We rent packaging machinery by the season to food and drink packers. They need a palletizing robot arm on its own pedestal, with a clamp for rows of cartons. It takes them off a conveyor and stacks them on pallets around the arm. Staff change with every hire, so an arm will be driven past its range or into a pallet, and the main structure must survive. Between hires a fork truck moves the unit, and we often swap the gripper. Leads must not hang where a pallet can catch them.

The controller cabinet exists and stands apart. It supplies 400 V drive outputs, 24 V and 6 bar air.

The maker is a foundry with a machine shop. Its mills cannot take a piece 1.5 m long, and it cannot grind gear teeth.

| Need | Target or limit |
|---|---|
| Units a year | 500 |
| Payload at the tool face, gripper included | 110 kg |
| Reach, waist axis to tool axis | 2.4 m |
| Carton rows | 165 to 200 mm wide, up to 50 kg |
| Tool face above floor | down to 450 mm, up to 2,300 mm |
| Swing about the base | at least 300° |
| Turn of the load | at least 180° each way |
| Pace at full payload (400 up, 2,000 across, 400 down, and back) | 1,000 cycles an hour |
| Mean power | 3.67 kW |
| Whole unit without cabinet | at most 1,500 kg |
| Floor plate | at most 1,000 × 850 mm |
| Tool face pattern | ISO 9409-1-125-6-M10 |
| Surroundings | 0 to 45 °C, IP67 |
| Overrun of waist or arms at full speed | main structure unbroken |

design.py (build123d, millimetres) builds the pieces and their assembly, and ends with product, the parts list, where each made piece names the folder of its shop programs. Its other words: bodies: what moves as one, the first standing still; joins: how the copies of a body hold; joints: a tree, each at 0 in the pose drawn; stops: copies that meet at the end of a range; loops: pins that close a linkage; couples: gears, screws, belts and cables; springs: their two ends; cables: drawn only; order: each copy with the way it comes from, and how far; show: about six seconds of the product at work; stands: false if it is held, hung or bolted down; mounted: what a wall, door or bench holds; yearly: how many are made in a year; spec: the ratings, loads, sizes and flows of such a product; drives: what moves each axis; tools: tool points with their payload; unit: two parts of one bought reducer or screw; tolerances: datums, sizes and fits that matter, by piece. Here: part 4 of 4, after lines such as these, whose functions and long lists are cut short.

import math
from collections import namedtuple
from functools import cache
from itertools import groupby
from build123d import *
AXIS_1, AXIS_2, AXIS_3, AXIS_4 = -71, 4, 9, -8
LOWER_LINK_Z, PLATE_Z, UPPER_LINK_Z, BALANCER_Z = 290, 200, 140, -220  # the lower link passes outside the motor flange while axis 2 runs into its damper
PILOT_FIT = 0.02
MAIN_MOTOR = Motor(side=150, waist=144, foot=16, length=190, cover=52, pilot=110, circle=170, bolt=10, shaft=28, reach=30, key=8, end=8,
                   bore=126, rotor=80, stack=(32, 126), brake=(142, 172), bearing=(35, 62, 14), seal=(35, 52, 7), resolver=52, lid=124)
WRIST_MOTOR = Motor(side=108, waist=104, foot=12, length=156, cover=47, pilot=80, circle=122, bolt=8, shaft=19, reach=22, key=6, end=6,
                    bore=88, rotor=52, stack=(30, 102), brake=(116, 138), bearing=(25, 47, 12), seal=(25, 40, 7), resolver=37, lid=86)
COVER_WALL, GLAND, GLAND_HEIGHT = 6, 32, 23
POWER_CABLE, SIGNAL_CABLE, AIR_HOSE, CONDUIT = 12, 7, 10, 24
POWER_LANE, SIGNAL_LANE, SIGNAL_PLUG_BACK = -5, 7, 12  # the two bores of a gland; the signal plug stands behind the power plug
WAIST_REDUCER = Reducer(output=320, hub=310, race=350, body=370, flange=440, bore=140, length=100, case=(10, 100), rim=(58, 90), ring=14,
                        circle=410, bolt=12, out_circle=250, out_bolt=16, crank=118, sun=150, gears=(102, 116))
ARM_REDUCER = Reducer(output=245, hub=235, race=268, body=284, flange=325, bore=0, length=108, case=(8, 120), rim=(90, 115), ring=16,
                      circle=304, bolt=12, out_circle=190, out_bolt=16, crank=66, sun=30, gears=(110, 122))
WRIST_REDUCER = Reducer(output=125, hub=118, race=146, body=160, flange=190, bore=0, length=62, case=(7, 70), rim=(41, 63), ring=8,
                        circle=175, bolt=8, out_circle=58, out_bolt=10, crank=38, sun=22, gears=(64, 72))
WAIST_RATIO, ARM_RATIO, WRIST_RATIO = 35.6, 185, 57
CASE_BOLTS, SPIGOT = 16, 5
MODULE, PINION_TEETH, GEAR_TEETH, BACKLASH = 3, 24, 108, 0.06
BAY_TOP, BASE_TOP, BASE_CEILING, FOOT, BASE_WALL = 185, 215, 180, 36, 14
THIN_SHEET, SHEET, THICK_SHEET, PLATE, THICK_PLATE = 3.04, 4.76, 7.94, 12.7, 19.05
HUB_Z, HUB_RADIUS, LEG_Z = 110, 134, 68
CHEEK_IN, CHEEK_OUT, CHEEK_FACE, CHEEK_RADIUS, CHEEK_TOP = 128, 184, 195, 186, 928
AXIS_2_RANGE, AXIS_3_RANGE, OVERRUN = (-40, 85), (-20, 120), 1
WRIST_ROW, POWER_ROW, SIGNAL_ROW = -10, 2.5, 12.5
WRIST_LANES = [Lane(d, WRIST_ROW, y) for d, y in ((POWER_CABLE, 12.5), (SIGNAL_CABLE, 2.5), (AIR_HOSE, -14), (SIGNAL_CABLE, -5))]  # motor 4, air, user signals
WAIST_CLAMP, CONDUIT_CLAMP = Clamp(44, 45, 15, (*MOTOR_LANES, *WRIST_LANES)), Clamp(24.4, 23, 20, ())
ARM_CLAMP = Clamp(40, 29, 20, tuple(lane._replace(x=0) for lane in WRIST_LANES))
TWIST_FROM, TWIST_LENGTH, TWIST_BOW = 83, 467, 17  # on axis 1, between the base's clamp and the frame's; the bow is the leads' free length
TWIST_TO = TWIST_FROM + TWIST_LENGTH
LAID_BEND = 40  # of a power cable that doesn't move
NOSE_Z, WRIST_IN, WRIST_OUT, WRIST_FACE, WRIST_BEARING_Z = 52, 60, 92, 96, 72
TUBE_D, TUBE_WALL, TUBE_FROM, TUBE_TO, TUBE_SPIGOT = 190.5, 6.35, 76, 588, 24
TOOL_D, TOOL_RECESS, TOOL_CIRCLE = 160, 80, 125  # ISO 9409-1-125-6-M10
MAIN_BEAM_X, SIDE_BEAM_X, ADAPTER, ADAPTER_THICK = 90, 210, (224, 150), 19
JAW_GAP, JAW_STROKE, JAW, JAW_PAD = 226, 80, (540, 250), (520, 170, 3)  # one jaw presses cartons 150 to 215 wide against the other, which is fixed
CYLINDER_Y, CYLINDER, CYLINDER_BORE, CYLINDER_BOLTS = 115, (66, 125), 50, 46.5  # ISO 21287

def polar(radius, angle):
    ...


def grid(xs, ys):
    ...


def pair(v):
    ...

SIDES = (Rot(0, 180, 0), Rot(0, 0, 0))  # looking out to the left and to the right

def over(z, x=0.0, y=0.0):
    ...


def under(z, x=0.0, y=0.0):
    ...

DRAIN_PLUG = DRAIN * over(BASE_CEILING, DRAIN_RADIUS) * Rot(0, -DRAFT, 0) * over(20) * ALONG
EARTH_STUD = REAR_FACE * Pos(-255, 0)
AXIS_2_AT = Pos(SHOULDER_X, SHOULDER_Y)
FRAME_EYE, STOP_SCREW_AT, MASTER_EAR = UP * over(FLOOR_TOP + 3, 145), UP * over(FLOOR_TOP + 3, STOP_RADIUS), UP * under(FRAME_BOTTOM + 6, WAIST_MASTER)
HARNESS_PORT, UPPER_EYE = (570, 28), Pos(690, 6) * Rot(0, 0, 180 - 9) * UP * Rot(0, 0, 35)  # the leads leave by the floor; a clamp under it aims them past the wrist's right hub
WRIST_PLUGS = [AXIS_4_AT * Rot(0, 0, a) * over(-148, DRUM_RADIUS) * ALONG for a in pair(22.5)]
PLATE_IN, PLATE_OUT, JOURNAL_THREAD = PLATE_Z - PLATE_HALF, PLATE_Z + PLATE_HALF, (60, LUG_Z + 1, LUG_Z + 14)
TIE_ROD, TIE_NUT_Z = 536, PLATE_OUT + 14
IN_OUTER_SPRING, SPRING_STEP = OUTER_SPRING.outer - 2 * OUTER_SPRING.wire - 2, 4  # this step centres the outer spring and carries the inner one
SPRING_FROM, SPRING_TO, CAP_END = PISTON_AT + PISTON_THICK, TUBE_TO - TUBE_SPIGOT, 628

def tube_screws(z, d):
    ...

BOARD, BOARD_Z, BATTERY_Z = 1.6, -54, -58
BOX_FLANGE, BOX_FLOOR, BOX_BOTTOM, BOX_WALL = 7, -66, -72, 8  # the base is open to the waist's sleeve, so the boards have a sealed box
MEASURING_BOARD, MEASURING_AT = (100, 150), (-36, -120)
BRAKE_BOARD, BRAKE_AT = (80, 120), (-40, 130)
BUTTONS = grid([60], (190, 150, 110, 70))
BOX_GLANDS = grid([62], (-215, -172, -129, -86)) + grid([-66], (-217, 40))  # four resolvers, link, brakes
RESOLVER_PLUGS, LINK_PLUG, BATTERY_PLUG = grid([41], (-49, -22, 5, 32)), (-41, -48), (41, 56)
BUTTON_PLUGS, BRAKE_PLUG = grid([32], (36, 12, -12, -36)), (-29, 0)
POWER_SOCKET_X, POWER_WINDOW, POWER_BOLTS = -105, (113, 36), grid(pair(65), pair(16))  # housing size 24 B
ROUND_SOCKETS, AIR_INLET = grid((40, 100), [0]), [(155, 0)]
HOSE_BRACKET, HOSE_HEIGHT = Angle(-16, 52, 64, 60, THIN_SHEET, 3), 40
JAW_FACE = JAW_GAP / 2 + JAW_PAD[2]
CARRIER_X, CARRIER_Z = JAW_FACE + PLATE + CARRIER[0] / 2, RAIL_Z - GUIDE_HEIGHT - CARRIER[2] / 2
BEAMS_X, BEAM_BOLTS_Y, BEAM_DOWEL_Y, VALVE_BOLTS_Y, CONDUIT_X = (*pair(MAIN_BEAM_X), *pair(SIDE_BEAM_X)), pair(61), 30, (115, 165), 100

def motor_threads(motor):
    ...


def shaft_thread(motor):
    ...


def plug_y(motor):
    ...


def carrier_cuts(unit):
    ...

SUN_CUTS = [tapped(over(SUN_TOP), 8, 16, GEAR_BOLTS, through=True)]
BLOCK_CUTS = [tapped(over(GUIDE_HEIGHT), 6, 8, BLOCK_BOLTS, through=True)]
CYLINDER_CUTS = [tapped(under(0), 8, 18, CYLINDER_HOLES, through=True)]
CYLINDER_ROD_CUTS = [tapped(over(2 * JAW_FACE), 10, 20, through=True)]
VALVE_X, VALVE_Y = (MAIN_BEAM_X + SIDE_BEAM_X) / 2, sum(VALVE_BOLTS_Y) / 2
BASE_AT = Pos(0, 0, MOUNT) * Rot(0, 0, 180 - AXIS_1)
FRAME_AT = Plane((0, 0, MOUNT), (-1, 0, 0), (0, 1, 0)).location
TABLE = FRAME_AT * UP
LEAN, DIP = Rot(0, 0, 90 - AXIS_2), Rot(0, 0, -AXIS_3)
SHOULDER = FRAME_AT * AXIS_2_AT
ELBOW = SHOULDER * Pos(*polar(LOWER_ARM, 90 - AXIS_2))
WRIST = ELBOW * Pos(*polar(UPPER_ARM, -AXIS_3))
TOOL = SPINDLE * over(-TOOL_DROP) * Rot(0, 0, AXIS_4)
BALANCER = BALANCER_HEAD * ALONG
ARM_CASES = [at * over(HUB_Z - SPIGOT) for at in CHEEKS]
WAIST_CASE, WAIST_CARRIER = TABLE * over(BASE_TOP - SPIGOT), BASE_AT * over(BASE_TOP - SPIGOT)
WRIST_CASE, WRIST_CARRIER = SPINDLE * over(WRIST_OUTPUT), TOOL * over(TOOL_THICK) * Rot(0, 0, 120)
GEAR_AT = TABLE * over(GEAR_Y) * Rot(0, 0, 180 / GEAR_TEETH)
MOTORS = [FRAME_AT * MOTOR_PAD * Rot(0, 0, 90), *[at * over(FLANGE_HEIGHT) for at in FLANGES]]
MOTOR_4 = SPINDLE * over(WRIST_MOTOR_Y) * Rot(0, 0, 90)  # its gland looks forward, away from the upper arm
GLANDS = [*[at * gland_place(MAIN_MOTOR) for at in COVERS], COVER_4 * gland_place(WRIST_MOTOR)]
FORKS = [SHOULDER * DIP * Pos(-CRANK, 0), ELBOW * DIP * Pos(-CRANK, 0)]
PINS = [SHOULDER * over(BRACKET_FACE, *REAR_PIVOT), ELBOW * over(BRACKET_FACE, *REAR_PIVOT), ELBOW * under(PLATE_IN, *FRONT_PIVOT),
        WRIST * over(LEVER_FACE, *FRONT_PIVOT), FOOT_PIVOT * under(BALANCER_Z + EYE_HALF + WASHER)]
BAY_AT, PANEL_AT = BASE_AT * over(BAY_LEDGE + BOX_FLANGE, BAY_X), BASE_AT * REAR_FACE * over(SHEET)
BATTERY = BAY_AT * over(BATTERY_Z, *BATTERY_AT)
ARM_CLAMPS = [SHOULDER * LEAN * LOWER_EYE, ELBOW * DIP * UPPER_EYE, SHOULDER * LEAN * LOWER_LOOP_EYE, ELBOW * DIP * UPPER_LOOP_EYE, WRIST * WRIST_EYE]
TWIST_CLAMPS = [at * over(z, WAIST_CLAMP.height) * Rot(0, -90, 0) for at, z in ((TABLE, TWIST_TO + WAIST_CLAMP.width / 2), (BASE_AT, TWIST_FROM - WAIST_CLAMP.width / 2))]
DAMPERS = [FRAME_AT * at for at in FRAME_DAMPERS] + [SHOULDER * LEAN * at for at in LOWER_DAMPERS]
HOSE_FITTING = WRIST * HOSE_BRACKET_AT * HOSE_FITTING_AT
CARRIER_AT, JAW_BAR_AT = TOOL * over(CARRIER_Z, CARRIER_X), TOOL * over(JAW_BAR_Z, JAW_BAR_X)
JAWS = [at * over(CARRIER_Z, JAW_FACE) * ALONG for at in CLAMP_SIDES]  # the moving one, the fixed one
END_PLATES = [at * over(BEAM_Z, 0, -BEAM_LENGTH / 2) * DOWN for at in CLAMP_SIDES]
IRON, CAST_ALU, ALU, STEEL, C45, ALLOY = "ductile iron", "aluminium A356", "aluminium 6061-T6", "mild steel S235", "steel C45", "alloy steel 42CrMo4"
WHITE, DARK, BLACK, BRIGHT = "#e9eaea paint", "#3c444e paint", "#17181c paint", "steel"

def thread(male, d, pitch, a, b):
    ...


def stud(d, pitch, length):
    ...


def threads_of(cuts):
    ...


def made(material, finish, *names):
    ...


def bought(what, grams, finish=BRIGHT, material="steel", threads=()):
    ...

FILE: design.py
def bearing(name, what, grams):
    return {f"{name} inner": bought(what, 0.4 * grams), f"{name} outer": bought(what, 0.6 * grams)}


def servo(name, what, motor, grams):
    return {f"{name} housing": bought(what, 0.2 * grams, WHITE, "aluminium", threads_of(motor_threads(motor))), f"{name} stator": bought(what, 0.34 * grams, "copper"),
            f"{name} rotor": bought(what, 0.27 * grams, threads=threads_of(shaft_thread(motor))), f"{name} key": bought(what, 0.0005 * grams), f"{name} bearing": bought(what, 0.01 * grams),
            f"{name} brake": bought(what, 0.15 * grams, "blackened steel"), f"{name} plug": bought(what, 25, "black plastic", "PA6"), f"{name} seal": bought(what, 15, "black rubber", "rubber FKM")}


def reducer(name, what, unit, grams, input_grams):
    return {f"{name} case": bought(what, 0.28 * grams, WHITE), f"{name} carrier": bought(what, 0.38 * grams, threads=threads_of(carrier_cuts(unit))),
            f"{name} bearing": bought(what, 0.03 * grams), f"{name} disc": bought(what, 0.1 * grams), f"{name} crankshaft": bought(what, 0.017 * grams),
            f"{name} seal": bought(what, 0.003 * grams, "black rubber", "rubber FKM"), **({f"{name} centre bearing": bought(what, 500)} if unit.bore else {}),
            f"{name} input": bought(what, input_grams, threads=threads_of(SUN_CUTS) if unit is WAIST_REDUCER else ())}


# Cap screws are class 12.9. Thread lock also seals the threads that reach oil.
STANDARD = {
    "ISO4762 M4x8": ("Board screw", "Resolver screw, thread lock"), "ISO4762 M4x10": ("Socket screw",), "ISO4762 M4x12": ("Battery screw",),
    "ISO4762 M5x50": ("Wrist cover screw, thread lock",), "ISO4762 M5x55": ("Main cover screw, thread lock",),
    "ISO4762 M6x16": ("Connector plate screw",), "ISO4762 M6x20": ("Bay screw", "Sleeve screw", "Valve screw"),
    "ISO4762 M6x25": ("Wrist flange screw, thread lock", "Wrist input screw, thread lock", "Rail screw", "Base bracket screw, thread lock"), "ISO4762 M6x35": ("Guide block screw",),
    "ISO4762 M8x20": ("Hose bracket screw, thread lock", "Damper screw, thread lock", "Frame bracket screw, thread lock", "Lead guard screw, thread lock"), "ISO4762 M8x25": ("Pinion screw, thread lock", "Wrist motor screw, thread lock"),
    "ISO4762 M8x30": ("End plate screw",), "ISO4762 M8x35": ("Waist gear screw, thread lock", "Arm input screw, thread lock"), "ISO4762 M8x40": ("Wrist case screw",),
    "ISO4762 M8x60": ("Rail beam screw", "Air cylinder screw"), "ISO4762 M10x25": ("Tool flange screw",), "ISO4762 M10x30": ("Gripper plate screw", "Jaw screw, thread lock"),
    "ISO4762 M10x35": ("Main motor screw, thread lock", "Main beam screw"), "ISO4762 M10x55": ("Jaw bar screw, thread lock",), "ISO4762 M10x100": ("Cylinder rod screw, thread lock",),
    "ISO4762 M12x40": ("Stop pin screw, thread lock",), "ISO4762 M12x50": ("Waist case screw",),
    "ISO4762 M12x60": ("Arm case screw",), "ISO4762 M16x40": ("Piston screw, thread lock",), "ISO4762 M16x50": ("Lug screw",), "ISO4762 M16x55": ("Waist carrier screw",),
    "ISO4762 M16x140": ("Arm carrier screw, thread lock",), "ISO10642 M12x40": ("Rod pin screw, thread lock", "Wrist shaft screw, thread lock"), "ISO10642 M12x100": ("Link pin screw, thread lock",),
    "ISO7380 M8x20": ("Tube screw, thread lock",), "ISO4017 M24x100": ("Foot bolt",), "ISO4032 M24": ("Foot nut",), "ISO7089 M24": ("Foot washer",),
    "ISO4032 M8": ("Harness clamp nut, thread lock",), "ISO4032 M16": ("Tie rod nut, thread lock",), f"ROD M16x{TIE_ROD}": ("Tie rod",), "ROD M16x50": ("Eye stud, thread lock",), "ISO2338 10x20": ("Carrier dowel", "Tool dowel", "Beam dowel", "Bracket dowel"),
    "ORING 91x3": ("Sleeve O-ring",), "ORING 118x3": ("Main motor O-ring",), "ORING 88x3": ("Wrist motor O-ring",), "ORING 150x3": ("Waist carrier O-ring",),
    "ORING 100x3": ("Inner hub O-ring",), "ORING 222x3": ("Outer hub O-ring",), "ORING 367x2": ("Waist case O-ring",), "ORING 281x2": ("Arm case O-ring",),
    "ORING 157x2": ("Wrist case O-ring", "Wrist flange O-ring"),
}
PIECES = {
    **made(IRON, WHITE, "Base", "Frame", "Lower arm", "Crank", "Upper arm", "Parallel rod", "Motor flange", "Balancer head", "Balancer cap", "Balancer eye", "Balancer lug"),
    **made(CAST_ALU, WHITE, "Elbow plate", "Lower link rod", "Upper link rod", "Wrist housing", "Main motor cover", "Wrist motor cover"),
    **made(CAST_ALU, "aluminium", "Board box"),
    **made(ALU, WHITE, "Elbow cap", "Nut shroud"),
    **made(C45, WHITE, "Pivot cover", "Wrist cover"),
    **made(ALLOY, WHITE, "Rod pin", "Stop pin"),
    **made(STEEL, WHITE, "Balancer tube", "Connector plate", "Lead guard"),
    **made(ALLOY, "blackened steel", "Elbow journal", "Elbow distance tube", "Link pin", "Wrist shaft", "Tool flange"),
    **made(C45, "blackened steel", "Elbow spacer", "Elbow washer", "Wrist spacer", "Pinion washer", "Guide sleeve", "Cable sleeve", "Balancer piston"),
    **made(C45, "chrome", "Balancer rod"),
    **made(ALLOY, BRIGHT, "Waist gear", "Waist pinion"),
    **made("spring steel", "blackened steel", "Outer balancer spring", "Inner balancer spring"),
    **made("acetal (POM)", "white plastic", "Link thrust washer", "Rod thrust washer"),
    **made("foam", "black rubber", "Bay gasket"),
    **made("rubber NBR", "black rubber", "Main cover gasket", "Wrist cover gasket", "Jaw pad"),
    **made("FR4", "green plastic", "Measurement board", "Brake release board"),
    **made(STEEL, DARK, "Bay cover"),
    **made(STEEL, "zinc steel", "Hose bracket"),
    **made(STEEL, BLACK, "Pedestal column half", "Pedestal gusset", "Pedestal fork pocket"),
    **made("structural steel S355", BLACK, "Pedestal foot plate", "Pedestal top plate"),
    **made(ALU, BLACK, "Jaw plate"),
    **made(ALU, "aluminium", "Wrist motor flange", "Gripper plate", "Gripper main beam", "Gripper side beam", "Gripper end plate", "Rail beam", "Jaw carrier", "Fixed jaw bar"),
    **made(STEEL, "zinc steel", "Base harness bracket", "Frame harness bracket"),
    **{name: {"bought": what} for what, names in STANDARD.items() for name in names},
    **servo("Main motor", "AC servo motor 400 V 5.5 kW, 20 N m, peak 55 N m, 4500 rpm, with shaft seal, resolver rotor, thermistor and 24 V brake 32 N m", MAIN_MOTOR, 18000),
    **servo("Wrist motor", "AC servo motor 400 V 1.5 kW, 5.5 N m, peak 16 N m, 4500 rpm, with shaft seal, resolver rotor, thermistor and 24 V brake 8 N m", WRIST_MOTOR, 7000),
    **reducer("Waist reducer", "hollow cycloidal reducer RV-320C, ratio 35.6, with angular-contact main bearings", WAIST_REDUCER, 79500, 5000),
    **reducer("Arm reducer", "cycloidal reducer RV-320E, ratio 185, with angular-contact main bearings", ARM_REDUCER, 44300, 260),
    **reducer("Wrist reducer", "cycloidal reducer RV-40E, ratio 57, with angular-contact main bearings", WRIST_REDUCER, 9300, 130),
    **bearing("Gear bearing", "ball bearing 61824, 120 x 150 x 16", 650),
    **bearing("Crank bearing", "sealed ball bearing 6016-2RS C4, 80 x 125 x 22", 880),
    **bearing("Elbow bearing", "tapered roller bearing 33208, 40 x 80 x 32", 730),
    **bearing("Journal bearing", "sealed ball bearing 6010-2RS, 50 x 80 x 16", 270),
    **bearing("Rod bearing", "sealed spherical roller bearing BS2-2208-2RS, 40 x 80 x 28", 570),
    **bearing("Link bearing", "sealed double-row ball bearing 3206-2RS, 30 x 62 x 23.8", 290),
    **bearing("Wrist bearing", "sealed ball bearing 6208-2RS, 40 x 80 x 18", 380),
    "Main resolver": bought("brushless resolver size 21, 5 V 10 kHz, with keyed plug", 240),
    "Wrist resolver": bought("brushless resolver size 15, 5 V 10 kHz, with keyed plug", 100),
    "Sleeve seal": bought("radial lip seal 95 x 120 x 12", 80, "black rubber", "rubber FKM"),
    "Elbow seal": bought("radial lip seal 48 x 80 x 8", 40, "black rubber", "rubber NBR"),
    "Elbow inner seal": bought("radial lip seal 40 x 68 x 7", 28, "black rubber", "rubber NBR"),
    "Wrist seal": bought("radial lip seal 50 x 68 x 8", 22, "black rubber", "rubber NBR"),
    "Ring nut, thread lock": bought("slotted nut KM12, M60x2", 160, threads=[thread(False, JOURNAL_THREAD[0], 2, (0, 0, 0), (0, 0, 11))]),
    "Oil plug": bought("screw plug DIN 908 M16x1.5 with seal", 25, "blackened steel", threads=stud(16, 1.5, 12)),
    "Drain plug": bought("taper screw plug DIN 906 M16x1.5, which seals in its thread", 12, "blackened steel", threads=stud(16, 1.5, 10)),
    "Balancer vent plug": bought("sintered vent plug M10", 5, "bronze", "sintered bronze", stud(10, 1.5, 10)),
    "Sealing washer": bought("self-centring bonded seal M6, steel with an FKM lip, 6 x 11 x 1", 0.5, "zinc steel"),
    "Wrist shim": bought("shim ring DIN 988 40 x 50, 0.5 nominal, chosen at assembly", 3),
    "Wrist oil plug": bought("taper screw plug DIN 906 M10x1", 4, "blackened steel", threads=stud(10, 1, 8)),
    "Damper": bought("polyurethane damper 70 x 40 x 50, 95 Shore A, bonded to a steel sole", 260, "light grey rubber", "polyurethane rubber"),
    "Stop pin buffer": bought("polyurethane buffer sleeve 40 x 50 x 64", 55, "light grey rubber", "polyurethane rubber"),
    "Balancer bush": bought("sintered bronze bush 1 1/4 x 1 1/2 x 2 inch", 120, "bronze", "sintered bronze"),
    "Piston guide band": {**bought("PTFE guide strip 5.6 x 1.5, cut from the roll", 10, "dark grey plastic", "PTFE"), "flexible": True},
    "Harness clamp": bought("split harness clamp 44 with M8 stud and a slit ten-hole rubber insert, for torsion-rated robot cables", 110, "zinc steel", threads=stud(8, 1.25, 12)),
    "Cable gland": bought("split cable gland M32x1.5 with slit two-hole insert, for leads with plugs, IP68", 35, "black plastic", "PA6", stud(GLAND, 1.5, 5)),
    "Arm harness clamp": bought("split harness clamp 40 with M8 stud and a slit four-hole rubber insert", 70, "zinc steel", threads=stud(8, 1.25, 12)),
    "Conduit clamp": bought("swivelling conduit clamp 24 with M8 stud", 50, "zinc steel", threads=stud(8, 1.25, 12)),
    "Box gland": bought("split cable gland M32x1.5 with slit insert and O-ring, for a lead with its plug, IP68", 35, "black plastic", "PA6", stud(GLAND, 1.5, 10)),
    "Earth stud": bought("earth stud M8 with nuts and toothed washers", 35, "brass", "brass", stud(8, 1.25, 28)),
    "Conduit fitting": bought("conduit gland M28x1 for conduit 24, with strain relief", 25, "black plastic", "PA6", stud(28, 1, 14)),
    "Power socket": bought("keyed modular power socket size 24 B, a sealed clip-in module for each lead, 24 poles 500 V 40 A and earth, IP67", 380, "grey paint", "aluminium"),
    "Signal socket": bought("keyed round socket, 17 poles 60 V 7 A, M25x1.5, potted, IP67", 70, "nickel", "brass", stud(25, 1.5, 22)),
    "Air inlet": bought("bulkhead air coupling M16x1.5 for hose 10", 45, "brass", "brass", stud(16, 1.5, 22)),
    "Brake release button": bought("push button with guard collar and panel seal, M16x1, 24 V 3 A, IP67", 18, "stainless steel", threads=stud(16, 1, 24)),
    "Backup battery": bought("lithium backup battery pack 7.2 V with protection, thermistor and keyed plug", 130, "black plastic", "ABS"),
    "Guide rail": bought("profile rail guide size 25, 220 long, with a long block HGH25HA", 710),
    "Guide block": bought("profile rail guide size 25, 220 long, with a long block HGH25HA", 690, threads=threads_of(BLOCK_CUTS)),
    "Air cylinder body": bought("compact air cylinder ISO 21287, bore 50, stroke 80, 6 bar, with position sensor", 780, "aluminium", "aluminium", threads_of(CYLINDER_CUTS)),
    "Air cylinder rod": bought("compact air cylinder ISO 21287, bore 50, stroke 80, 6 bar, with position sensor", 270, "chrome", threads=threads_of(CYLINDER_ROD_CUTS)),
    "Valve terminal": bought("valve terminal IP67, four bistable 5/2 valves 24 V 1 W, with inlet check valve, pressure regulator, piped exhaust and sensor inputs", 1200, "black plastic", "aluminium"),
}
for painted in ("Waist case screw", "Arm case screw", "Wrist case screw", "Main motor screw, thread lock", "Tube screw, thread lock"):  # their heads are painted with the robot
    PIECES[painted]["finish"] = WHITE
PIECES["Elbow journal"]["threads"] = [thread(True, JOURNAL_THREAD[0], 2, (0, 0, JOURNAL_THREAD[2]), (0, 0, JOURNAL_THREAD[1]))]


# ================================================================ bodies, joins and joints
def copies(name, count=1, batch=1):
    """The names of the batch-th set of so many copies."""
    return [f"{name}-{count * (batch - 1) + k + 1}" for k in range(count)]


def each(number, *names):
    return [f"{name}-{number}" for name in names]


def stator_side(name, k=1):
    return [*each(k, *(f"{name} {part}" for part in ("housing", "stator", "brake", "plug", "seal"))), *copies(f"{name} bearing", 2, k)]


def rotor_side(name, k=1):
    return each(k, f"{name} rotor", f"{name} key")


def dressed_motor(size, k, gland):
    return [*stator_side(f"{size} motor", k), *each(k, f"{size} resolver", f"{size} motor O-ring", f"{size} cover gasket", f"{size} motor cover"), f"Cable gland-{gland}",
            *copies("Resolver screw, thread lock", 2, gland), *copies(f"{size} motor screw, thread lock", 4, k), *copies(f"{size} cover screw, thread lock", 4, k)]


def case_side(name, k=1):
    return [*each(k, f"{name} case", f"{name} seal"), *copies(f"{name} bearing", 2, k)]


def carrier_side(name, k=1):
    return [f"{name} carrier-{k}", *copies(f"{name} disc", 2, k), *copies(f"{name} crankshaft", 3, k)]


def link_pin_set(k):
    return [*each(k, "Link pin", "Link bearing inner", "Pivot cover", "Link pin screw, thread lock"), *copies("Link thrust washer", 2, k)]


def rod_pin_set(k):
    return [*each(k, "Rod pin", "Rod bearing inner", "Rod pin screw, thread lock"), f"Pivot cover-{5 + k}", *copies("Rod thrust washer", 2, k)]


def jaw_set(k):
    return [*each(k, "Jaw plate", "Jaw pad"), *copies("Jaw screw, thread lock", 4, k)]


def both(*names):
    return each(1, *names) + each(2, *names)


BODIES = {
    "base": ["Base-1"],
    "frame": [*each(1, "Frame", "Gear bearing outer", "Sleeve seal", "Stop pin", "Stop pin buffer", "Stop pin screw, thread lock", "Balancer lug"),
              *each(1, "Frame harness bracket", "Frame bracket screw, thread lock", "Bracket dowel", "Harness clamp nut, thread lock"),
              *both("Motor flange", "Lug screw", "Harness clamp", "Lead guard"), *copies("Lead guard screw, thread lock", 4), *case_side("Waist reducer"), *case_side("Arm reducer", 1), *case_side("Arm reducer", 2),
              *copies("Waist case screw", CASE_BOLTS), *copies("Arm case screw", 2 * CASE_BOLTS), *copies("Oil plug", 5),
              *copies("Damper", 4), *copies("Damper screw, thread lock", 8), "Waist case O-ring-1", *both("Arm case O-ring"),
              *[name for k in (1, 2, 3) for name in dressed_motor("Main", k, k)], *link_pin_set(1), *link_pin_set(5)],
    "waist gear": [*each(1, "Waist gear", "Waist reducer input", "Gear bearing inner"), *copies("Waist gear screw, thread lock", 6)],
    "rotor 1": [*rotor_side("Main motor"), *each(1, "Waist pinion", "Pinion washer", "Pinion screw, thread lock")],
    "rotor 2": [*rotor_side("Main motor", 2), *each(1, "Arm reducer input", "Arm input screw, thread lock")],
    "rotor 3": [*rotor_side("Main motor", 3), *each(2, "Arm reducer input", "Arm input screw, thread lock")],
    "lower arm": ["Lower arm-1", "Crank bearing outer-1", "Carrier dowel-2", *carrier_side("Arm reducer", 1), *copies("Arm carrier screw, thread lock", 9, 1),
                  *both("Elbow bearing outer", "Elbow seal", "Elbow inner seal"), *each(1, "Inner hub O-ring", "Outer hub O-ring", "Arm harness clamp"), "Arm harness clamp-3",
                  *copies("Damper", 4, 2), *copies("Damper screw, thread lock", 8, 2)],
    "crank": ["Crank-1", "Crank bearing inner-1", "Carrier dowel-3", *carrier_side("Arm reducer", 2), *copies("Arm carrier screw, thread lock", 9, 2), *rod_pin_set(1),
              *each(2, "Inner hub O-ring", "Outer hub O-ring")],
    "parallel rod": ["Parallel rod-1", *both("Rod bearing outer")],
    "upper arm": [*each(1, "Upper arm", "Elbow distance tube", "Tie rod", "Wrist shaft"), "Arm harness clamp-2", "Arm harness clamp-4", *rod_pin_set(2), *copies("Journal bearing inner", 4),
                  *both("Elbow bearing inner", "Elbow journal", "Ring nut, thread lock", "Nut shroud", "Elbow spacer", "Elbow washer", "Tie rod nut, thread lock", "Wrist spacer", "Wrist shim", "Wrist bearing inner", "Wrist cover", "Wrist shaft screw, thread lock")],
    "elbow plate": ["Elbow plate-1", "Elbow cap-2", *copies("Journal bearing outer", 2, 2), *link_pin_set(2), *link_pin_set(3)],
    "lower link": ["Lower link rod-1", *copies("Link bearing outer", 2, 1)],
    "upper link": ["Upper link rod-1", *copies("Link bearing outer", 2, 2)],
    "balancer": [*each(1, "Balancer head", "Balancer tube", "Balancer cap", "Balancer bush", "Elbow cap", "Outer balancer spring", "Inner balancer spring"),
                 *copies("Journal bearing outer", 2), *copies("Tube screw, thread lock", 12), *both("Balancer vent plug")],
    "balancer rod": [*each(1, "Balancer rod", "Balancer piston", "Piston guide band", "Piston screw, thread lock", "Eye stud, thread lock", "Balancer eye"), "Link bearing outer-5"],
    "wrist": [*each(1, "Wrist housing", "Wrist motor flange", "Wrist case O-ring", "Wrist flange O-ring", "Hose bracket", "Conduit fitting"), "Arm harness clamp-5",
              *both("Wrist seal", "Wrist bearing outer", "Wrist oil plug", "Hose bracket screw, thread lock"),
              *copies("Sealing washer", 4), *copies("Wrist flange screw, thread lock", 4), *dressed_motor("Wrist", 1, 4), *case_side("Wrist reducer"), *copies("Wrist case screw", CASE_BOLTS), *link_pin_set(4)],
    "rotor 4": [*rotor_side("Wrist motor"), *each(1, "Wrist reducer input", "Wrist input screw, thread lock")],
    "tool": [*each(1, "Tool flange", "Gripper plate", "Tool dowel", "Valve terminal", "Conduit clamp", "Fixed jaw bar"), "Carrier dowel-4", *carrier_side("Wrist reducer"),
             *both("Gripper main beam", "Gripper side beam", "Beam dowel", "Gripper end plate", "Rail beam", "Guide rail", "Air cylinder body"), *jaw_set(2),
             *[copy for name, count in (("Tool flange screw", 6), ("Gripper plate screw", 6), ("Main beam screw", 4), ("End plate screw", 16), ("Rail beam screw", 16), ("Rail screw", 8),
                                        ("Jaw bar screw, thread lock", 4), ("Air cylinder screw", 8), ("Valve screw", 4)) for copy in copies(name, count)]],
    "jaw": ["Jaw carrier-1", *jaw_set(1), *both("Guide block", "Air cylinder rod", "Cylinder rod screw, thread lock"), *copies("Guide block screw", 8)],
}
PRESSED = {
    "Waist reducer carrier-1": ["Carrier dowel-1"], **{f"Arm reducer carrier-{k}": [f"Carrier dowel-{k + 1}"] for k in (1, 2)},
    "Wrist reducer carrier-1": ["Carrier dowel-4"], "Tool flange-1": ["Tool dowel-1"],
    "Pedestal top plate-1": both("Guide sleeve"), "Frame-1": ["Sleeve seal-1", "Bracket dowel-1"], "Waist gear-1": ["Gear bearing inner-1"], "Stop pin-1": ["Stop pin buffer-1"],
    "Lower arm-1": ["Crank bearing outer-1", *both("Elbow bearing outer", "Elbow seal", "Elbow inner seal")],
    "Crank-1": ["Rod pin-1"],
    "Upper arm-1": [*both("Elbow journal"), "Rod pin-2", "Wrist shaft-1"], "Parallel rod-1": both("Rod bearing outer"),
    **{f"Elbow journal-{k}": [*each(k, "Elbow bearing inner", "Nut shroud"), "Elbow distance tube-1"] for k in (1, 2)}, **{f"Rod pin-{k}": [f"Rod bearing inner-{k}"] for k in (1, 2)},
    "Elbow plate-1": [*copies("Journal bearing outer", 2, 2), "Elbow cap-2"], "Balancer head-1": [*copies("Journal bearing outer", 2), "Elbow cap-1"],
    "Lower link rod-1": copies("Link bearing outer", 2), "Upper link rod-1": copies("Link bearing outer", 2, 2), "Balancer eye-1": ["Link bearing outer-5"],
    **{f"Gripper main beam-{k}": [f"Beam dowel-{k}"] for k in (1, 2)}, "Wrist shaft-1": both("Wrist bearing inner"),
    "Balancer cap-1": ["Balancer bush-1"], "Wrist housing-1": both("Wrist seal", "Wrist bearing outer"),
}
GLUED = [each(k, "Jaw pad", "Jaw plate") for k in (1, 2)]  # contact adhesive
# MAG fillet welds
WELDED = [("Pedestal column half-1", "Pedestal column half-2"), *[(f"Pedestal gusset-{k}", f"Pedestal column half-{(k + 1) // 2}") for k in (1, 2, 3, 4)],
          *[(upright, plate) for upright in both("Pedestal column half") + copies("Pedestal gusset", 4) for plate in each(1, "Pedestal foot plate", "Pedestal top plate")],
          *[(pocket, "Pedestal foot plate-1") for pocket in both("Pedestal fork pocket")]]
ABOVE, BELOW, LEFT, RIGHT, FRONT, REAR = [0, 0, 1], [0, 0, -1], [0, -1, 0], [0, 1, 0], [-1, 0, 0], [1, 0, 0]


def point(place, *at):
    return [round(v, 4) for v in (place * Pos(*at)).position]


def way(place, *along):
    return [round(v, 7) for v in ((place * Pos(*(along or (0, 0, 1)))).position - place.position).normalized()]


def hinge(name, on, moves, place, axis=LEFT, **more):
    return {"name": name, "type": "hinge", "on": on, "moves": moves, "at": point(place), "axis": axis, **more}


JOINTS = [
    hinge("axis 1", "base", "frame", WAIST_CASE, ABOVE, range=[-165 - AXIS_1, 165 - AXIS_1]),
    hinge("axis 2", "frame", "lower arm", SHOULDER, range=[end - AXIS_2 for end in AXIS_2_RANGE], after={"axis 3": 22.5 - AXIS_3}),
    hinge("axis 3", "frame", "crank", SHOULDER, range=[end - AXIS_3 for end in AXIS_3_RANGE], after={"axis 2": 50 - AXIS_2}),
    hinge("elbow", "lower arm", "upper arm", ELBOW),
    hinge("wrist pivot", "upper arm", "wrist", WRIST),
    hinge("axis 4", "wrist", "tool", WRIST_CASE, ABOVE, range=[-300 - AXIS_4, 300 - AXIS_4]),
    hinge("crank pin", "crank", "parallel rod", FORKS[0]),
    hinge("plate pivot", "upper arm", "elbow plate", ELBOW * over(PLATE_Z)),
    hinge("lower link pin", "frame", "lower link", PINS[0]),
    hinge("upper link pin", "elbow plate", "upper link", PINS[2]),
    hinge("balancer pivot", "upper arm", "balancer", BALANCER),
    {"name": "balancer stroke", "type": "slide", "on": "balancer", "moves": "balancer rod", "at": point(BALANCER, 0, 0, TUBE_TO), "axis": way(BALANCER)},
    hinge("waist gear", "frame", "waist gear", GEAR_AT, ABOVE),
    hinge("rotor 1", "frame", "rotor 1", MOTORS[0], ABOVE),
    hinge("rotor 2", "frame", "rotor 2", MOTORS[1]),
    hinge("rotor 3", "frame", "rotor 3", MOTORS[2]),
    hinge("rotor 4", "wrist", "rotor 4", MOTOR_4, ABOVE),
    {"name": "jaw", "type": "slide", "on": "tool", "moves": "jaw", "at": point(CARRIER_AT), "axis": way(TOOL, -1, 0, 0), "range": [0, JAW_STROKE]},
]


# ================================================================ order of assembly
def put(side, travel, *steps):
    """One step for each name or list of names, all from the same side."""
    return [{"put": [step] if isinstance(step, str) else step, "from": side, "travel": travel} for step in steps]


def led(moves, *steps):
    """Like put, along several moves (side, travel) from the place outward."""
    return [{"put": [step] if isinstance(step, str) else step, "path": [[travel * v for v in side] for side, travel in moves]} for step in steps]


def group(name, first, *steps):
    return {"group": name, "steps": [{"put": [first] if isinstance(first, str) else first}, *steps]}


def rings(name, k):
    return each(k, f"{name} inner", f"{name} outer")


def motor_steps(size, k, gland, place, *gear):
    out, back = way(place), way(place, 0, 0, -1)
    return [group(f"motor {gland}", stator_side(f"{size} motor", k) + rotor_side(f"{size} motor", k),
                  *put(out, 25, f"{size} resolver-{k}", copies("Resolver screw, thread lock", 2, gland)), *put(back, 100, f"{size} motor O-ring-{k}", *gear)),
            *put(out, 450, f"@motor {gland}"), *put(out, 220, copies(f"{size} motor screw, thread lock", 4, k)),
            *put(out, 70, f"{size} cover gasket-{k}", f"{size} motor cover-{k}", copies(f"{size} cover screw, thread lock", 4, k)), *put(way(GLANDS[gland - 1]), 20, f"Cable gland-{gland}")]


def pin_steps(k):
    return put(way(PINS[k - 1]), 40, f"Link pin-{k}", f"Link thrust washer-{2 * k - 1}")


def damper_steps(*numbers):
    return [step for k in numbers for step in put(way(DAMPERS[k - 1]), 70, f"Damper-{k}", copies("Damper screw, thread lock", 2, k))]


def bracket_group(name, k):
    """A harness bracket with its clamp, which is set upright before the nut is tightened."""
    at = TWIST_CLAMPS[k - 1]
    return group(name.lower(), f"{name}-1", *put(way(at), 20, f"Harness clamp-{k + 1}"), *put(way(at, 0, 0, -1), 20, f"Harness clamp nut, thread lock-{k}"))


def eye_group(name, *numbers):
    """A rod or eye with its bearings, pressed in on the bench."""
    return group(name.lower(), f"{name}-1", *[step for k in numbers for step in put(way(PINS[k - 1]), 50, rings("Link bearing", k))])


def reducer_group(name, k, place, *faces):
    """A reducer with the O-ring on its pilot, and what sits in its carrier's face."""
    return group(f"{name} reducer {k}", case_side(f"{name} reducer", k) + carrier_side(f"{name} reducer", k),
                 *put(way(place), 40, f"{name} case O-ring-{k}"), *put(way(place, 0, 0, -1), 20, *faces))


def cover_steps(k):
    return [*put(way(PINS[k - 1]), 20, f"Link thrust washer-{2 * k}", f"Pivot cover-{k}"), *put(way(PINS[k - 1]), 105, f"Link pin screw, thread lock-{k}")]


BOTH_SIDES = ((1, LEFT), (2, RIGHT))
TO_FOOT, TO_HEAD = way(BALANCER), way(BALANCER, 0, 0, -1)
MOVING_SIDE, FIXED_SIDE = (way(at) for at in JAWS)

# The harness is threaded through the sleeve and closed into the base's clamp before the waist goes onto the pedestal; the frame's clamps close with axis 1 at mid-range, on its mastering pin.
# The rest is pulled in before motor covers and bay close: its plugs pass the M32 holes, and the split glands and clamps close round its leads, at their marks.
# Oil goes in before the plugs, and a press holds the balancer's springs while its eye is fitted
ORDER = [
    {"put": ["Pedestal foot plate-1"]},
    *put(ABOVE, 500, both("Pedestal fork pocket"), "Pedestal column half-1", "Pedestal column half-2", copies("Pedestal gusset", 4), "Pedestal top plate-1", both("Guide sleeve")),
    group("waist reducer", [*case_side("Waist reducer"), *carrier_side("Waist reducer"), *each(1, "Waist reducer centre bearing", "Waist reducer input")],
          *put(ABOVE, 60, "Waist case O-ring-1", "Waist gear-1", copies("Waist gear screw, thread lock", 6), rings("Gear bearing", 1)), *put(BELOW, 30, "Carrier dowel-1", "Waist carrier O-ring-1")),
    group("waist", "Frame-1", *put(ABOVE, 520, "Bracket dowel-1"), *put(BELOW, 260, "Sleeve seal-1", "@waist reducer", copies("Waist case screw", CASE_BOLTS), "Stop pin-1", "Stop pin buffer-1"),
          *put(ABOVE, 520, "Stop pin screw, thread lock-1"), *put(BELOW, 260, "Base-1", copies("Waist carrier screw", 12)),
          group("sleeve", "Cable sleeve-1", *put(ABOVE, 260, "Sleeve O-ring-1")), *put(BELOW, 450, "@sleeve", both("Sleeve screw")),
          bracket_group("Base harness bracket", 2), *put(BELOW, 200, "@base harness bracket", both("Base bracket screw, thread lock"))),
    *put(ABOVE, 100, "@waist"),
    *[step for k, out in enumerate(way(BASE_AT, 0, y, 0) for y in pair(1)) for step in (
        *led([(BELOW, 110), (out, 400)], copies("Foot washer", 4, 2)[k::2], copies("Foot bolt", 4)[k::2]),
        *led([(ABOVE, 152), (out, 400)], copies("Foot washer", 4)[k::2], copies("Foot nut", 4)[k::2]))],
    bracket_group("Frame harness bracket", 1), *put(ABOVE, 500, "Harness clamp-1", "@frame harness bracket", "Frame bracket screw, thread lock-1"),
    *put(way(BASE_AT * DRAIN_PLUG), 14, "Drain plug-1"), *put(ABOVE, 20, "Oil plug-5"), *damper_steps(1, 2, 3, 4),
    group("arms", "Lower arm-1", *put(way(ARM_CLAMPS[0]), 200, "Arm harness clamp-1"), *damper_steps(5, 6, 7, 8),
          *led([(way(ARM_CLAMPS[2]), 56), (way(SHOULDER * LEAN, -1, 0, 0), 130), (LEFT, 150)], "Arm harness clamp-3"),
          *put(LEFT, 60, "Elbow inner seal-1", rings("Elbow bearing", 1), "Elbow seal-1"),
          *put(RIGHT, 200, "Elbow inner seal-2", rings("Elbow bearing", 2), "Elbow seal-2", rings("Crank bearing", 1), "Crank-1")),
    *put(way(FRAME_AT, *polar(1, 125), 0), 500, "@arms"),
    *[step for k, side in BOTH_SIDES for step in (
        reducer_group("Arm", k, ARM_CASES[k - 1], *each(k, "Inner hub O-ring", "Outer hub O-ring"), f"Carrier dowel-{k + 1}"),
        *put(side, 160, f"@Arm reducer {k}", copies("Arm carrier screw, thread lock", 9, k), f"Motor flange-{k}",
             copies("Arm case screw", CASE_BOLTS, k), copies("Oil plug", 2, k)),
        *motor_steps("Main", k + 1, k + 1, MOTORS[k], f"Arm reducer input-{k}", f"Arm input screw, thread lock-{k}"))],
    *motor_steps("Main", 1, 1, MOTORS[0], "Waist pinion-1", "Pinion washer-1", "Pinion screw, thread lock-1"),
    group("upper arm", "Upper arm-1", *led([(way(ARM_CLAMPS[3]), 20), (way(ELBOW * DIP, -1, 0, 0), 240), (BELOW, 250)], "Arm harness clamp-4")),
    *put(ABOVE, 200, "@upper arm"), *put(way(ARM_CLAMPS[1]), 150, "Arm harness clamp-2"),
    group("left journal", "Elbow journal-1", *put(RIGHT, 40, "Elbow distance tube-1")),
    *put(LEFT, 160, "@left journal"), *put(RIGHT, 160, "Elbow journal-2"),
    *[step for k, side in BOTH_SIDES for step in put(side, 140, *each(k, "Ring nut, thread lock", "Nut shroud"))],
    group("parallel rod", "Parallel rod-1", *put(RIGHT, 60, rings("Rod bearing", 1), rings("Rod bearing", 2)),
          *[step for k, side in BOTH_SIDES for step in put(side, 30, copies("Rod thrust washer", 4)[k - 1::2])]),
    *led([(BELOW, 45), (REAR, 200)], "@parallel rod"),
    *put(LEFT, 150, both("Rod pin")), *put(RIGHT, 42, ["Pivot cover-6", "Pivot cover-7"], both("Rod pin screw, thread lock")),
    reducer_group("Wrist", 1, WRIST_CASE, "Carrier dowel-4"), group("wrist flange", "Wrist motor flange-1", *put(ABOVE, 20, "Wrist flange O-ring-1")),
    group("wrist", "Wrist housing-1",
          *put(BELOW, 80, "@wrist flange", copies("Sealing washer", 4), copies("Wrist flange screw, thread lock", 4), "@Wrist reducer 1",
               copies("Wrist case screw", CASE_BOLTS), "Tool flange-1", copies("Tool flange screw", 6)),
          *motor_steps("Wrist", 1, 4, MOTOR_4, "Wrist reducer input-1", "Wrist input screw, thread lock-1"),
          *[step for k, at in enumerate(WRIST_PLUGS, 1) for step in put(way(WRIST * at), 20, f"Wrist oil plug-{k}")],
          *put(RIGHT, 40, "Arm harness clamp-5", "Hose bracket-1", both("Hose bracket screw, thread lock")), *put(way(HOSE_FITTING), 30, "Conduit fitting-1")),
    *put(FRONT, 200, "@wrist"), *put(LEFT, 200, "Wrist shaft-1"),
    *[step for k, side in BOTH_SIDES for step in put(side, 60, f"Wrist spacer-{k}", f"Wrist seal-{k}", f"Wrist shim-{k}", rings("Wrist bearing", k), f"Wrist cover-{k}", f"Wrist shaft screw, thread lock-{k}")],
    *put(ABOVE, 80, "Balancer lug-1", both("Lug screw")), *pin_steps(1), *pin_steps(4), *pin_steps(5),
    eye_group("Lower link rod", 1, 2), eye_group("Upper link rod", 3, 4), eye_group("Balancer eye", 5),
    group("levelling", "Elbow plate-1", *put(RIGHT, 100, rings("Journal bearing", 3), "Elbow spacer-2", rings("Journal bearing", 4)), *pin_steps(2), *pin_steps(3),
          *put(LEFT, 50, "@upper link rod"), *cover_steps(3)),
    *put(RIGHT, 150, "@levelling", "@lower link rod"),
    *cover_steps(1), *cover_steps(2), *cover_steps(4),
    group("piston", "Balancer rod-1", *put(TO_HEAD, 50, "Balancer piston-1", "Piston screw, thread lock-1"), {"put": ["Piston guide band-1"], "in_place": "wound"}),
    group("balancer head", "Balancer head-1", *put(LEFT, 60, rings("Journal bearing", 1), rings("Journal bearing", 2))),
    group("balancer", "Balancer cap-1", *put(TO_HEAD, 560, "Balancer bush-1", "Balancer tube-1", "Outer balancer spring-1", "Inner balancer spring-1", "@piston"),
          *put(TO_FOOT, 60, "Eye stud, thread lock-1", "@balancer eye"), *put(TO_HEAD, 60, "@balancer head"),
          *[step for k, at in enumerate(tube_screws(0, TUBE_D), 1) for step in put(way(BALANCER * at), 30, [f"Tube screw, thread lock-{k}", f"Tube screw, thread lock-{k + 6}"])]),
    *put(LEFT, 220, "Elbow spacer-1", "@balancer"), *cover_steps(5), *put(TO_HEAD, 20, both("Balancer vent plug")),
    *put(LEFT, 540, "Tie rod-1"), *[step for k, side in BOTH_SIDES for step in put(side, 50, *each(k, "Elbow washer", "Tie rod nut, thread lock", "Elbow cap"))],
    *put(way(PANEL_AT), 60, "Earth stud-1", "Connector plate-1", copies("Connector plate screw", 8), "Power socket-1", copies("Socket screw", 4), both("Signal socket"), "Air inlet-1"),
    group("board box", "Board box-1", *put(ABOVE, 90, copies("Box gland", 6), ["Measurement board-1", "Brake release board-1", "Backup battery-1"],
                                           copies("Board screw", 8), both("Battery screw"))),
    *put(ABOVE, 100, "@board box", "Bay gasket-1", "Bay cover-1", copies("Brake release button", 4), copies("Bay screw", 10)),
    *[step for k, side in BOTH_SIDES for step in put(side, 340, f"Lead guard-{k}", copies("Lead guard screw, thread lock", 2, k))],
    group("fixed jaw", "Fixed jaw bar-1", *put(MOVING_SIDE, 40, "Jaw plate-2", copies("Jaw screw, thread lock", 4, 2), "Jaw pad-2", *[each(k, "Air cylinder body", "Air cylinder rod") for k in (1, 2)]),
          *put(FIXED_SIDE, 70, copies("Air cylinder screw", 8))),
    group("moving jaw", "Jaw carrier-1", *put(FIXED_SIDE, 40, "Jaw plate-1", copies("Jaw screw, thread lock", 4), "Jaw pad-1")),
    *[group(f"main beam {k}", f"Gripper main beam-{k}", *put(ABOVE, 20, f"Beam dowel-{k}")) for k in (1, 2)],
    group("clamp", "Gripper plate-1", *put(BELOW, 20, "@main beam 1", "@main beam 2", both("Rail beam")),
          *put(ABOVE, 70, copies("Main beam screw", 4), both("Gripper side beam"), copies("Rail beam screw", 16)),
          *put(BELOW, 60, both("Guide rail"), copies("Rail screw", 8)), *put(MOVING_SIDE, 130, both("Guide block")), *put(BELOW, 60, "@moving jaw", copies("Guide block screw", 8)),
          *put(FIXED_SIDE, 120, "@fixed jaw"), *put(ABOVE, 70, copies("Jaw bar screw, thread lock", 4)), *put(MOVING_SIDE, 110, both("Cylinder rod screw, thread lock")),
          *[step for k, at in enumerate(END_PLATES, 1) for step in put(way(at), 40, f"Gripper end plate-{k}", copies("End plate screw", 8, k))],
          *put(ABOVE, 25, "Valve terminal-1", copies("Valve screw", 4), "Conduit clamp-1")),
    *put(BELOW, 50, "Tool dowel-1", "@clamp"), *put(BELOW, 400, copies("Gripper plate screw", 6)),
]


# ================================================================ cables and hoses
def corners(body, place, *points):
    return [(body, (place * Pos(*at)).position) for at in points]


def beside(line, place, lane):
    """A lane's parallel to a line that starts along the place's Z, mitred at each corner."""
    runs = [(b - a).normalized() for (_, a), (_, b) in zip(line, line[1:])]
    at, out = line[0][1] + (place * Pos(lane.x, lane.y)).position - place.position, []
    for (body, corner), before, after in zip(line, runs[:1] + runs, runs + runs[-1:]):
        at += before * ((corner - at).dot(before + after) / before.dot(before + after))
        out.append((body, at))
    return out


def bends(line):
    """Points and directions along a line on one body; each corner is rounded as widely as its neighbours let it."""
    runs = [b - a for (_, a), (_, b) in zip(line, line[1:])]
    turns = [0, *(math.tan(math.radians(a.get_angle(b)) / 2) for a, b in zip(runs, runs[1:])), 0]
    for k, ((body, corner), before, after) in enumerate(zip(line, runs[:1] + runs, runs + runs[-1:])):
        back = 0.97 * min(runs[j].length * turns[k] / (turns[j] + turns[j + 1]) for j in (k - 1, k)) if turns[k] > 0.001 else 0
        for run, shift in ((before, -back), (after, back)) if back else ((after, 0),):
            yield [body, point(Pos(corner + run.normalized() * shift)), way(Pos(), *run)]


def cable(d, finish, line):
    # it is fast only at plugs, glands and clamps, and slides and twists between them; each bend is listed on the nearest body
    return {"d": d, "finish": finish, "through": [station for _, part in groupby(line, lambda corner: corner[0]) for station in bends(list(part))]}


MEASURING, RELEASING = (BAY_AT * over(BOARD_Z + BOARD, *at) for at in (MEASURING_AT, BRAKE_AT))
LOW_BEND, ARCH = LAID_BEND - WRIST_ROW, LAID_BEND + POWER_ROW  # radii at the harness's middle
CLAMP_Y, ARCH_FOOT, BASE_LANE = FRAME_EYE.position.Y + WAIST_CLAMP.height, TWIST_TO + WAIST_CLAMP.width, TWIST_FROM - WAIST_CLAMP.width - LOW_BEND
DOWN_THE_WAIST = corners("base", BASE_AT, (0, 0, TWIST_FROM), (0, 0, TWIST_FROM - WAIST_CLAMP.width), (0, 0, BASE_LANE), (-LOW_BEND, 0, BASE_LANE), (-150, 0, BASE_LANE))
# above the twist the harness arches forward in the middle plane, which the crank's fork leaves free, and down to the clamp on the frame's floor
OVER_THE_ARCH = corners("frame", FRAME_AT, (0, TWIST_TO), (0, ARCH_FOOT), *grid((0, 2 * ARCH), [ARCH_FOOT + ARCH]), (2 * ARCH, ARCH_FOOT), (2 * ARCH, CLAMP_Y),
                        *grid([FRAME_EYE.position.X + x for x in pair(WAIST_CLAMP.width / 2)], [CLAMP_Y]))
SHEATH, HOSE = "dark grey rubber", "blue plastic"


def from_panel(x, deep):
    return corners("base", PANEL_AT, (x, 0, -deep), (x, 0, -200))


def from_board(board, plug, k):
    """Up from a plug, and down through the box's k-th gland."""
    (x, y), crown = BOX_GLANDS[k], -18
    return corners("base", board, plug, (*plug, crown - BOARD_Z - BOARD)) + corners("base", BAY_AT, (x, y, crown), (x, y, BOX_FLOOR + 20), (x, y, BOX_BOTTOM), (x, y, BOX_BOTTOM - 45))


def on_to_board(line, board, plug, rise):
    return line + corners("base", board, (*plug, rise), plug)


def into_motor(k, lane, straight):
    motor, body = (WRIST_MOTOR, "wrist") if k == 3 else (MAIN_MOTOR, "frame")
    return corners(body, GLANDS[k], (lane, 0, 22 + straight), (lane, 0, 22), (lane, 0, 1.5 - motor.side / 2 - plug_y(motor) - SIGNAL_PLUG_BACK * (lane == SIGNAL_LANE)))


def to_valves(lane):
    """The conduit, with the hose and cable inside it. Its loop winds round the wrist's reducer as the tool turns either way."""
    level = CONDUIT_CLAMP[1]
    return (corners("wrist", HOSE_FITTING * Pos(0, lane), (0, 0, 250), (-40, -90, 370))
            + corners("tool", TOOL * over(lane), (350, -350, 70), (CONDUIT_X, -310, level), (CONDUIT_X, -15, level), (CONDUIT_X, 55, level), (VALVE_X - 34, VALVE_Y - 38, 12)))


def to_cylinder(side, lane, port):
    """From the valve terminal, down between the main beams, to a port or the sensor on a cylinder's top."""
    x, y, level = port - JAW_FACE, VALVE_Y + 15 * side + lane, -88 - 12 * side
    return corners("tool", TOOL, (VALVE_X - 48, y, 30 - ADAPTER_THICK), (x + 55, y, 30 - ADAPTER_THICK), (x + 55, y, level), (x, side * CYLINDER_Y, level),
                   (x, side * CYLINDER_Y, CARRIER_Z + CYLINDER[0] / 2))


def up_the_waist(lane):
    def bow(body, side, *shares):
        return [corner for share, out in shares for corner in corners(body, BASE_AT * Pos(0, side * out * TWIST_BOW) * Rot(0, 0, share * AXIS_1), (lane.x, lane.y, TWIST_FROM + share * TWIST_LENGTH))]

    return (beside(DOWN_THE_WAIST, BASE_AT, lane)[::-1] + bow("base", 1, (0.06, 0), (0.2, 1), (0.26, 1))
            + bow("frame", -1, (0.74, 1), (0.8, 1), (0.94, 0)) + beside(OVER_THE_ARCH, TABLE, lane))


def to_motor(k, lane):
    """From the clamp on the frame's floor: back past the crank to the waist motor, or out through a cheek's slot."""
    level, side = CLAMP_Y - lane.x, (-1, 1)[k == 2]
    if k == 0:
        return corners("frame", FRAME_AT, (196, level, -lane.y), (196, level, -100), (42 - lane.x, level, -100))
    return corners("frame", FRAME_AT, (250, level, -lane.y), (250, level, 130 * side), (250, level + 5, 230 * side))


def past_clamp(body, place, lane, *along):
    return corners(body, place, *[(x, lane.y, ARM_CLAMP.height) for x in along])


def to_wrist(lane):
    """The four leads lie side by side. Between the two clamps next to the elbow they loop behind its tube and up into the upper arm's hump.
    Between the last two they bow across the wrist's pivot, outside its right hub."""
    frame, lower, upper = (at * over(-lane.y) for at in (FRAME_AT, SHOULDER * LEAN, ELBOW * DIP))
    first, under_arm, loop_start, loop_end, on_wrist = ARM_CLAMPS
    return [*corners("frame", frame, (295, CLAMP_Y - lane.x), (222, 665, -20)),
            *corners("lower arm", lower, (170, -20, -20)), *past_clamp("lower arm", first, lane, -130, -10, 10, 80),
            *past_clamp("lower arm", loop_start, lane, 70, 10, -10, -35), *corners("lower arm", lower, (800, 18)),
            *corners("upper arm", upper, (-46, -58), (-77, 30), (-10, 142), (110, 155)), *past_clamp("upper arm", loop_end, lane, -70, -10, 10, 80),
            *corners("upper arm", upper * Pos(*HARNESS_PORT), (-30, 32), (42, -40)), *past_clamp("upper arm", under_arm, lane, 35 + lane.y / 2, 10, -10, -40),
            *corners("upper arm", ELBOW * DIP * over(175, 870, -40) * Rot(-70, 0, 0), *[(x, 0, -lane.y) for x in (0, 80)]), *past_clamp("wrist", on_wrist, lane, 10, -10, -35 - 0.4 * lane.y)]


def round_the_cheek(lane, gland_lane):
    """The wrist motor's pair runs forward along the right cheek, and up in front of the motor."""
    ahead = 1.5 * (gland_lane - POWER_LANE)
    return corners("wrist", WRIST, (290 + ahead, -140 - lane.y, WRIST_OUT + ARM_CLAMP.height)) + corners("wrist", GLANDS[3], (gland_lane, -125, 78 + ahead))


def up_the_cheek(lane, end):
    """The hose and the user cable rise on the right cheek, and enter the conduit from behind."""
    return corners("wrist", HOSE_FITTING, (HOSE_HEIGHT - ARM_CLAMP.height, -260 - lane.y, -80 - end), (0, end, -80 - end), (0, end, -16))


# Rails, all from the controller's cabinet, whose stop button opens the drives' contactors and drops the brake rail:
#   four servo outputs, 3 x 400 V, 12 A (peak 35 A; axis 4 3.5 A, peak 10 A), on the power socket;
#   brake rail 24 V 4 A, switched, and release supply 24 V 4 A, on the power socket and on to the brake release board;
#   logic 24 V 0.3 A with the serial link, on signal socket 1 and on to the measurement board; its 7.2 V battery keeps the turn counts;
#   user 24 V 2 A with the field bus, on signal socket 2 and on to the valve terminal; air, 6 bar, on the air inlet.
# Motors 1 to 4: servo outputs 1 to 4, by a power cable 4 x 2.5 mm2 each, with earth. The power socket's earth also goes to the base's stud.
# Brakes 1 to 4 (1 A): the release board's outputs, back to the rear of the power socket, and on by a 2 x 1 mm2 pair in each power cable.
# Resolvers and thermistors 1 to 4: the measurement board's inputs, by a cable of four screened pairs each.
# Release buttons 1 to 4: the release board, by a pair each. Cylinders and their sensors: the valve terminal, by two hoses and a lead each. There is no fan.
# All nine cables through the waist are torsion-rated robot cables (PUR, spiral screens; 360 degrees a metre each way, moving bends of 7.5 diameters); the air hose is soft PU.
CABLES = [
    *[cable(lane.d, SHEATH, start + up_the_waist(lane) + (to_wrist(lane) + round_the_cheek(lane, gland_lane) if k == 3 else to_motor(k, lane)) + into_motor(k, gland_lane, straight))
      for k, straight in enumerate((48, 110, 110, 56))
      for lane, start, gland_lane in zip(WAIST_CLAMP.lanes[2 * k:], (from_panel(POWER_SOCKET_X - 20 + 20 * k, 24), from_board(MEASURING, RESOLVER_PLUGS[k], k)), (POWER_LANE, SIGNAL_LANE))],
    *[cable(lane.d, finish, from_panel(x, 22) + up_the_waist(lane) + to_wrist(lane) + up_the_cheek(lane, end) + to_valves(end))
      for lane, finish, x, end in zip(WRIST_LANES[2:], (HOSE, SHEATH), (AIR_INLET[0][0], ROUND_SOCKETS[1][0]), (4, -5))],
    cable(SIGNAL_CABLE, SHEATH, corners("base", PANEL_AT * Pos(*ROUND_SOCKETS[0]), (0, 0, -22), (0, 0, -48), (80, -35, -50)) + from_board(MEASURING, LINK_PLUG, 4)[::-1]),
    cable(SIGNAL_CABLE, SHEATH, corners("base", PANEL_AT * Pos(POWER_SOCKET_X - 34, 0), (0, 0, -24), (0, 0, -50), (0, -62, -51)) + from_board(RELEASING, BRAKE_PLUG, 5)[::-1]),
    cable(5, "green plastic", corners("base", PANEL_AT * Pos(POWER_SOCKET_X - 48, 0), (0, 0, -24), (0, 0, -51)) + corners("base", BASE_AT * EARTH_STUD, (0, 0, -46), (0, 0, -28))),
    *[cable(2, finish, line) for finish, pin in (("red plastic", -1.25), ("black plastic", 1.25)) for line in (
        on_to_board(corners("base", BATTERY * Pos(0, pin - 30), (0, 0, 36), (0, 0, 50)), MEASURING * Pos(0, pin), BATTERY_PLUG, 40),
        *[on_to_board(corners("base", BAY_AT * Pos(x, y + pin), (0, 0, THIN_SHEET - 24), (0, 0, -58), (-34, 0, -58), (-34, 0, -12)), RELEASING * Pos(0, pin), plug, 40)
          for (x, y), plug in zip(BUTTONS, BUTTON_PLUGS)])],  # the buttons' pairs have a loop, for lifting the cover
    cable(CONDUIT, "black rubber", corners("wrist", HOSE_FITTING, (0, 0, 30)) + to_valves(0)),
    *[cable(d, finish, to_cylinder(side, lane, port)) for side in pair(1) for d, finish, lane, port in ((6, HOSE, -10, CYLINDER[1] - 12), (4, SHEATH, 0, 70), (6, HOSE, 10, 12))],
]

product = {
    "name": "Four-axis palletizing robot arm, 110 kg, with carton clamp",
    "yearly": 500,
    "pieces": PIECES,
    "bodies": BODIES,
    "joins": [*[[part, seat_of, "press"] for seat_of, parts in PRESSED.items() for part in parts], *[[a, b, "weld"] for a, b in WELDED],
              *[[a, b, "glue"] for a, b in GLUED]],
    "joints": JOINTS,
    "loops": [{"between": between, "at": point(at), "axis": LEFT} for between, at in (
        (["parallel rod", "upper arm"], FORKS[1]), (["lower link", "elbow plate"], PINS[1]), (["upper link", "wrist"], PINS[3]), (["balancer rod", "frame"], PINS[4]))],
    # axes 1 to 3, and the angle between the arms, have dampers one to three degrees past the controller's range; axis 4 has none
    "stops": [{"joint": "jaw", "at": end, "between": each(1, "Air cylinder rod", "Air cylinder body")} for end in (0, JAW_STROKE)],
    "couples": [
        {"follows": "waist gear", "drive": "axis 1", "ratio": -WAIST_RATIO, "between": ["Waist reducer input-1", "Waist reducer crankshaft-1"], "unit": True},
        {"follows": "rotor 1", "drive": "waist gear", "ratio": -GEAR_TEETH / PINION_TEETH, "between": ["Waist pinion-1", "Waist gear-1"]},
        {"follows": "rotor 2", "drive": "axis 2", "ratio": ARM_RATIO, "between": ["Arm reducer input-1", "Arm reducer crankshaft-1"], "unit": True},
        {"follows": "rotor 3", "drive": "axis 3", "ratio": ARM_RATIO, "between": ["Arm reducer input-2", "Arm reducer crankshaft-4"], "unit": True},
        {"follows": "rotor 4", "drive": "axis 4", "ratio": WRIST_RATIO, "between": ["Wrist reducer input-1", "Wrist reducer crankshaft-1"], "unit": True}],
    "springs": [{"copy": f"{which} balancer spring-1", "from": ["balancer rod", point(BALANCER, 0, 0, SPRING_FROM + step)], "to": ["balancer", point(BALANCER, 0, 0, SPRING_TO - step)]}
                for which, step in (("Outer", 0), ("Inner", SPRING_STEP))],
    # at full reach with 110 kg, axis 2 holds 2,900 N m, of which the balancer takes 1,480, and axis 3 holds 1,500 N m
    "drives": [
        {"joint": "axis 1", "by": each(1, "Main motor stator", "Main motor rotor"), "rated": 2500, "peak": 7000, "speed": 145, "brake": True},
        {"joint": "axis 2", "by": each(2, "Main motor stator", "Main motor rotor"), "rated": 3100, "peak": 7800, "speed": 110, "brake": True},
        {"joint": "axis 3", "by": each(3, "Main motor stator", "Main motor rotor"), "rated": 3100, "peak": 7800, "speed": 120, "brake": True},
        {"joint": "axis 4", "by": each(1, "Wrist motor stator", "Wrist motor rotor"), "rated": 270, "peak": 730, "speed": 400, "brake": True},
        {"joint": "jaw", "by": each(1, "Air cylinder body", "Air cylinder rod"), "rated": 1900, "peak": 2110, "speed": 200}],  # both cylinders pull together, from one valve
    "tools": [{"on": "Tool flange-1", "at": point(TOOL), "payload_kg": 110}],  # at the flange; the clamp's 50 kg count toward it and leave 60 kg for cartons
    "cables": CABLES,
    "order": ORDER,
    "show": [
        {"move": {"axis 1": -45, "axis 2": 22, "axis 3": 38, "axis 4": 30}, "seconds": 1.2},
        {"move": {"jaw": JAW_STROKE}, "seconds": 0.6},
        {"move": {"axis 2": 2, "axis 3": 8}, "seconds": 0.7},
        {"move": {"axis 1": 125, "axis 2": 15, "axis 3": 0, "axis 4": -50}, "seconds": 1.8},
        {"move": {"axis 2": 48, "axis 3": 36}, "seconds": 0.9},
        {"move": {"jaw": 0}, "seconds": 0.6},
        {"move": {"axis 1": 0, "axis 2": 0, "axis 3": 0, "axis 4": 0}, "seconds": 1.5}],
    "tolerances": {piece: {"features": [{"at": point(at, (d + PILOT_FIT) / 2, 0, -SPIGOT / 2), "size": "H7"} for at in faces]} for piece, d, faces in (
        ("Base", WAIST_REDUCER.output, [over(BASE_TOP)]), ("Frame", ARM_REDUCER.body, [AXIS_2_AT * side * over(CHEEK_FACE) for side in SIDES]),
        ("Lower arm", ARM_REDUCER.output, [under(-HUB_Z)]), ("Crank", ARM_REDUCER.output, [over(HUB_Z)]))},
    "stands": False,
    "mounted": ["Pedestal foot plate-1"],
    # 1,010 kg of robot and 345 kg of pedestal, from their volumes; the clamp's 50 kg are an estimate
    # the watts are the mean of a work cycle; IP67 holds for motors, gearboxes, sockets, board box and valve terminal
    "spec": {"grams": 1405000, "watts": 3670, "ip": 67, "celsius": [0, 45], "mates": [["Tool flange-1", f"PCD {TOOL_CIRCLE}"]]},
}
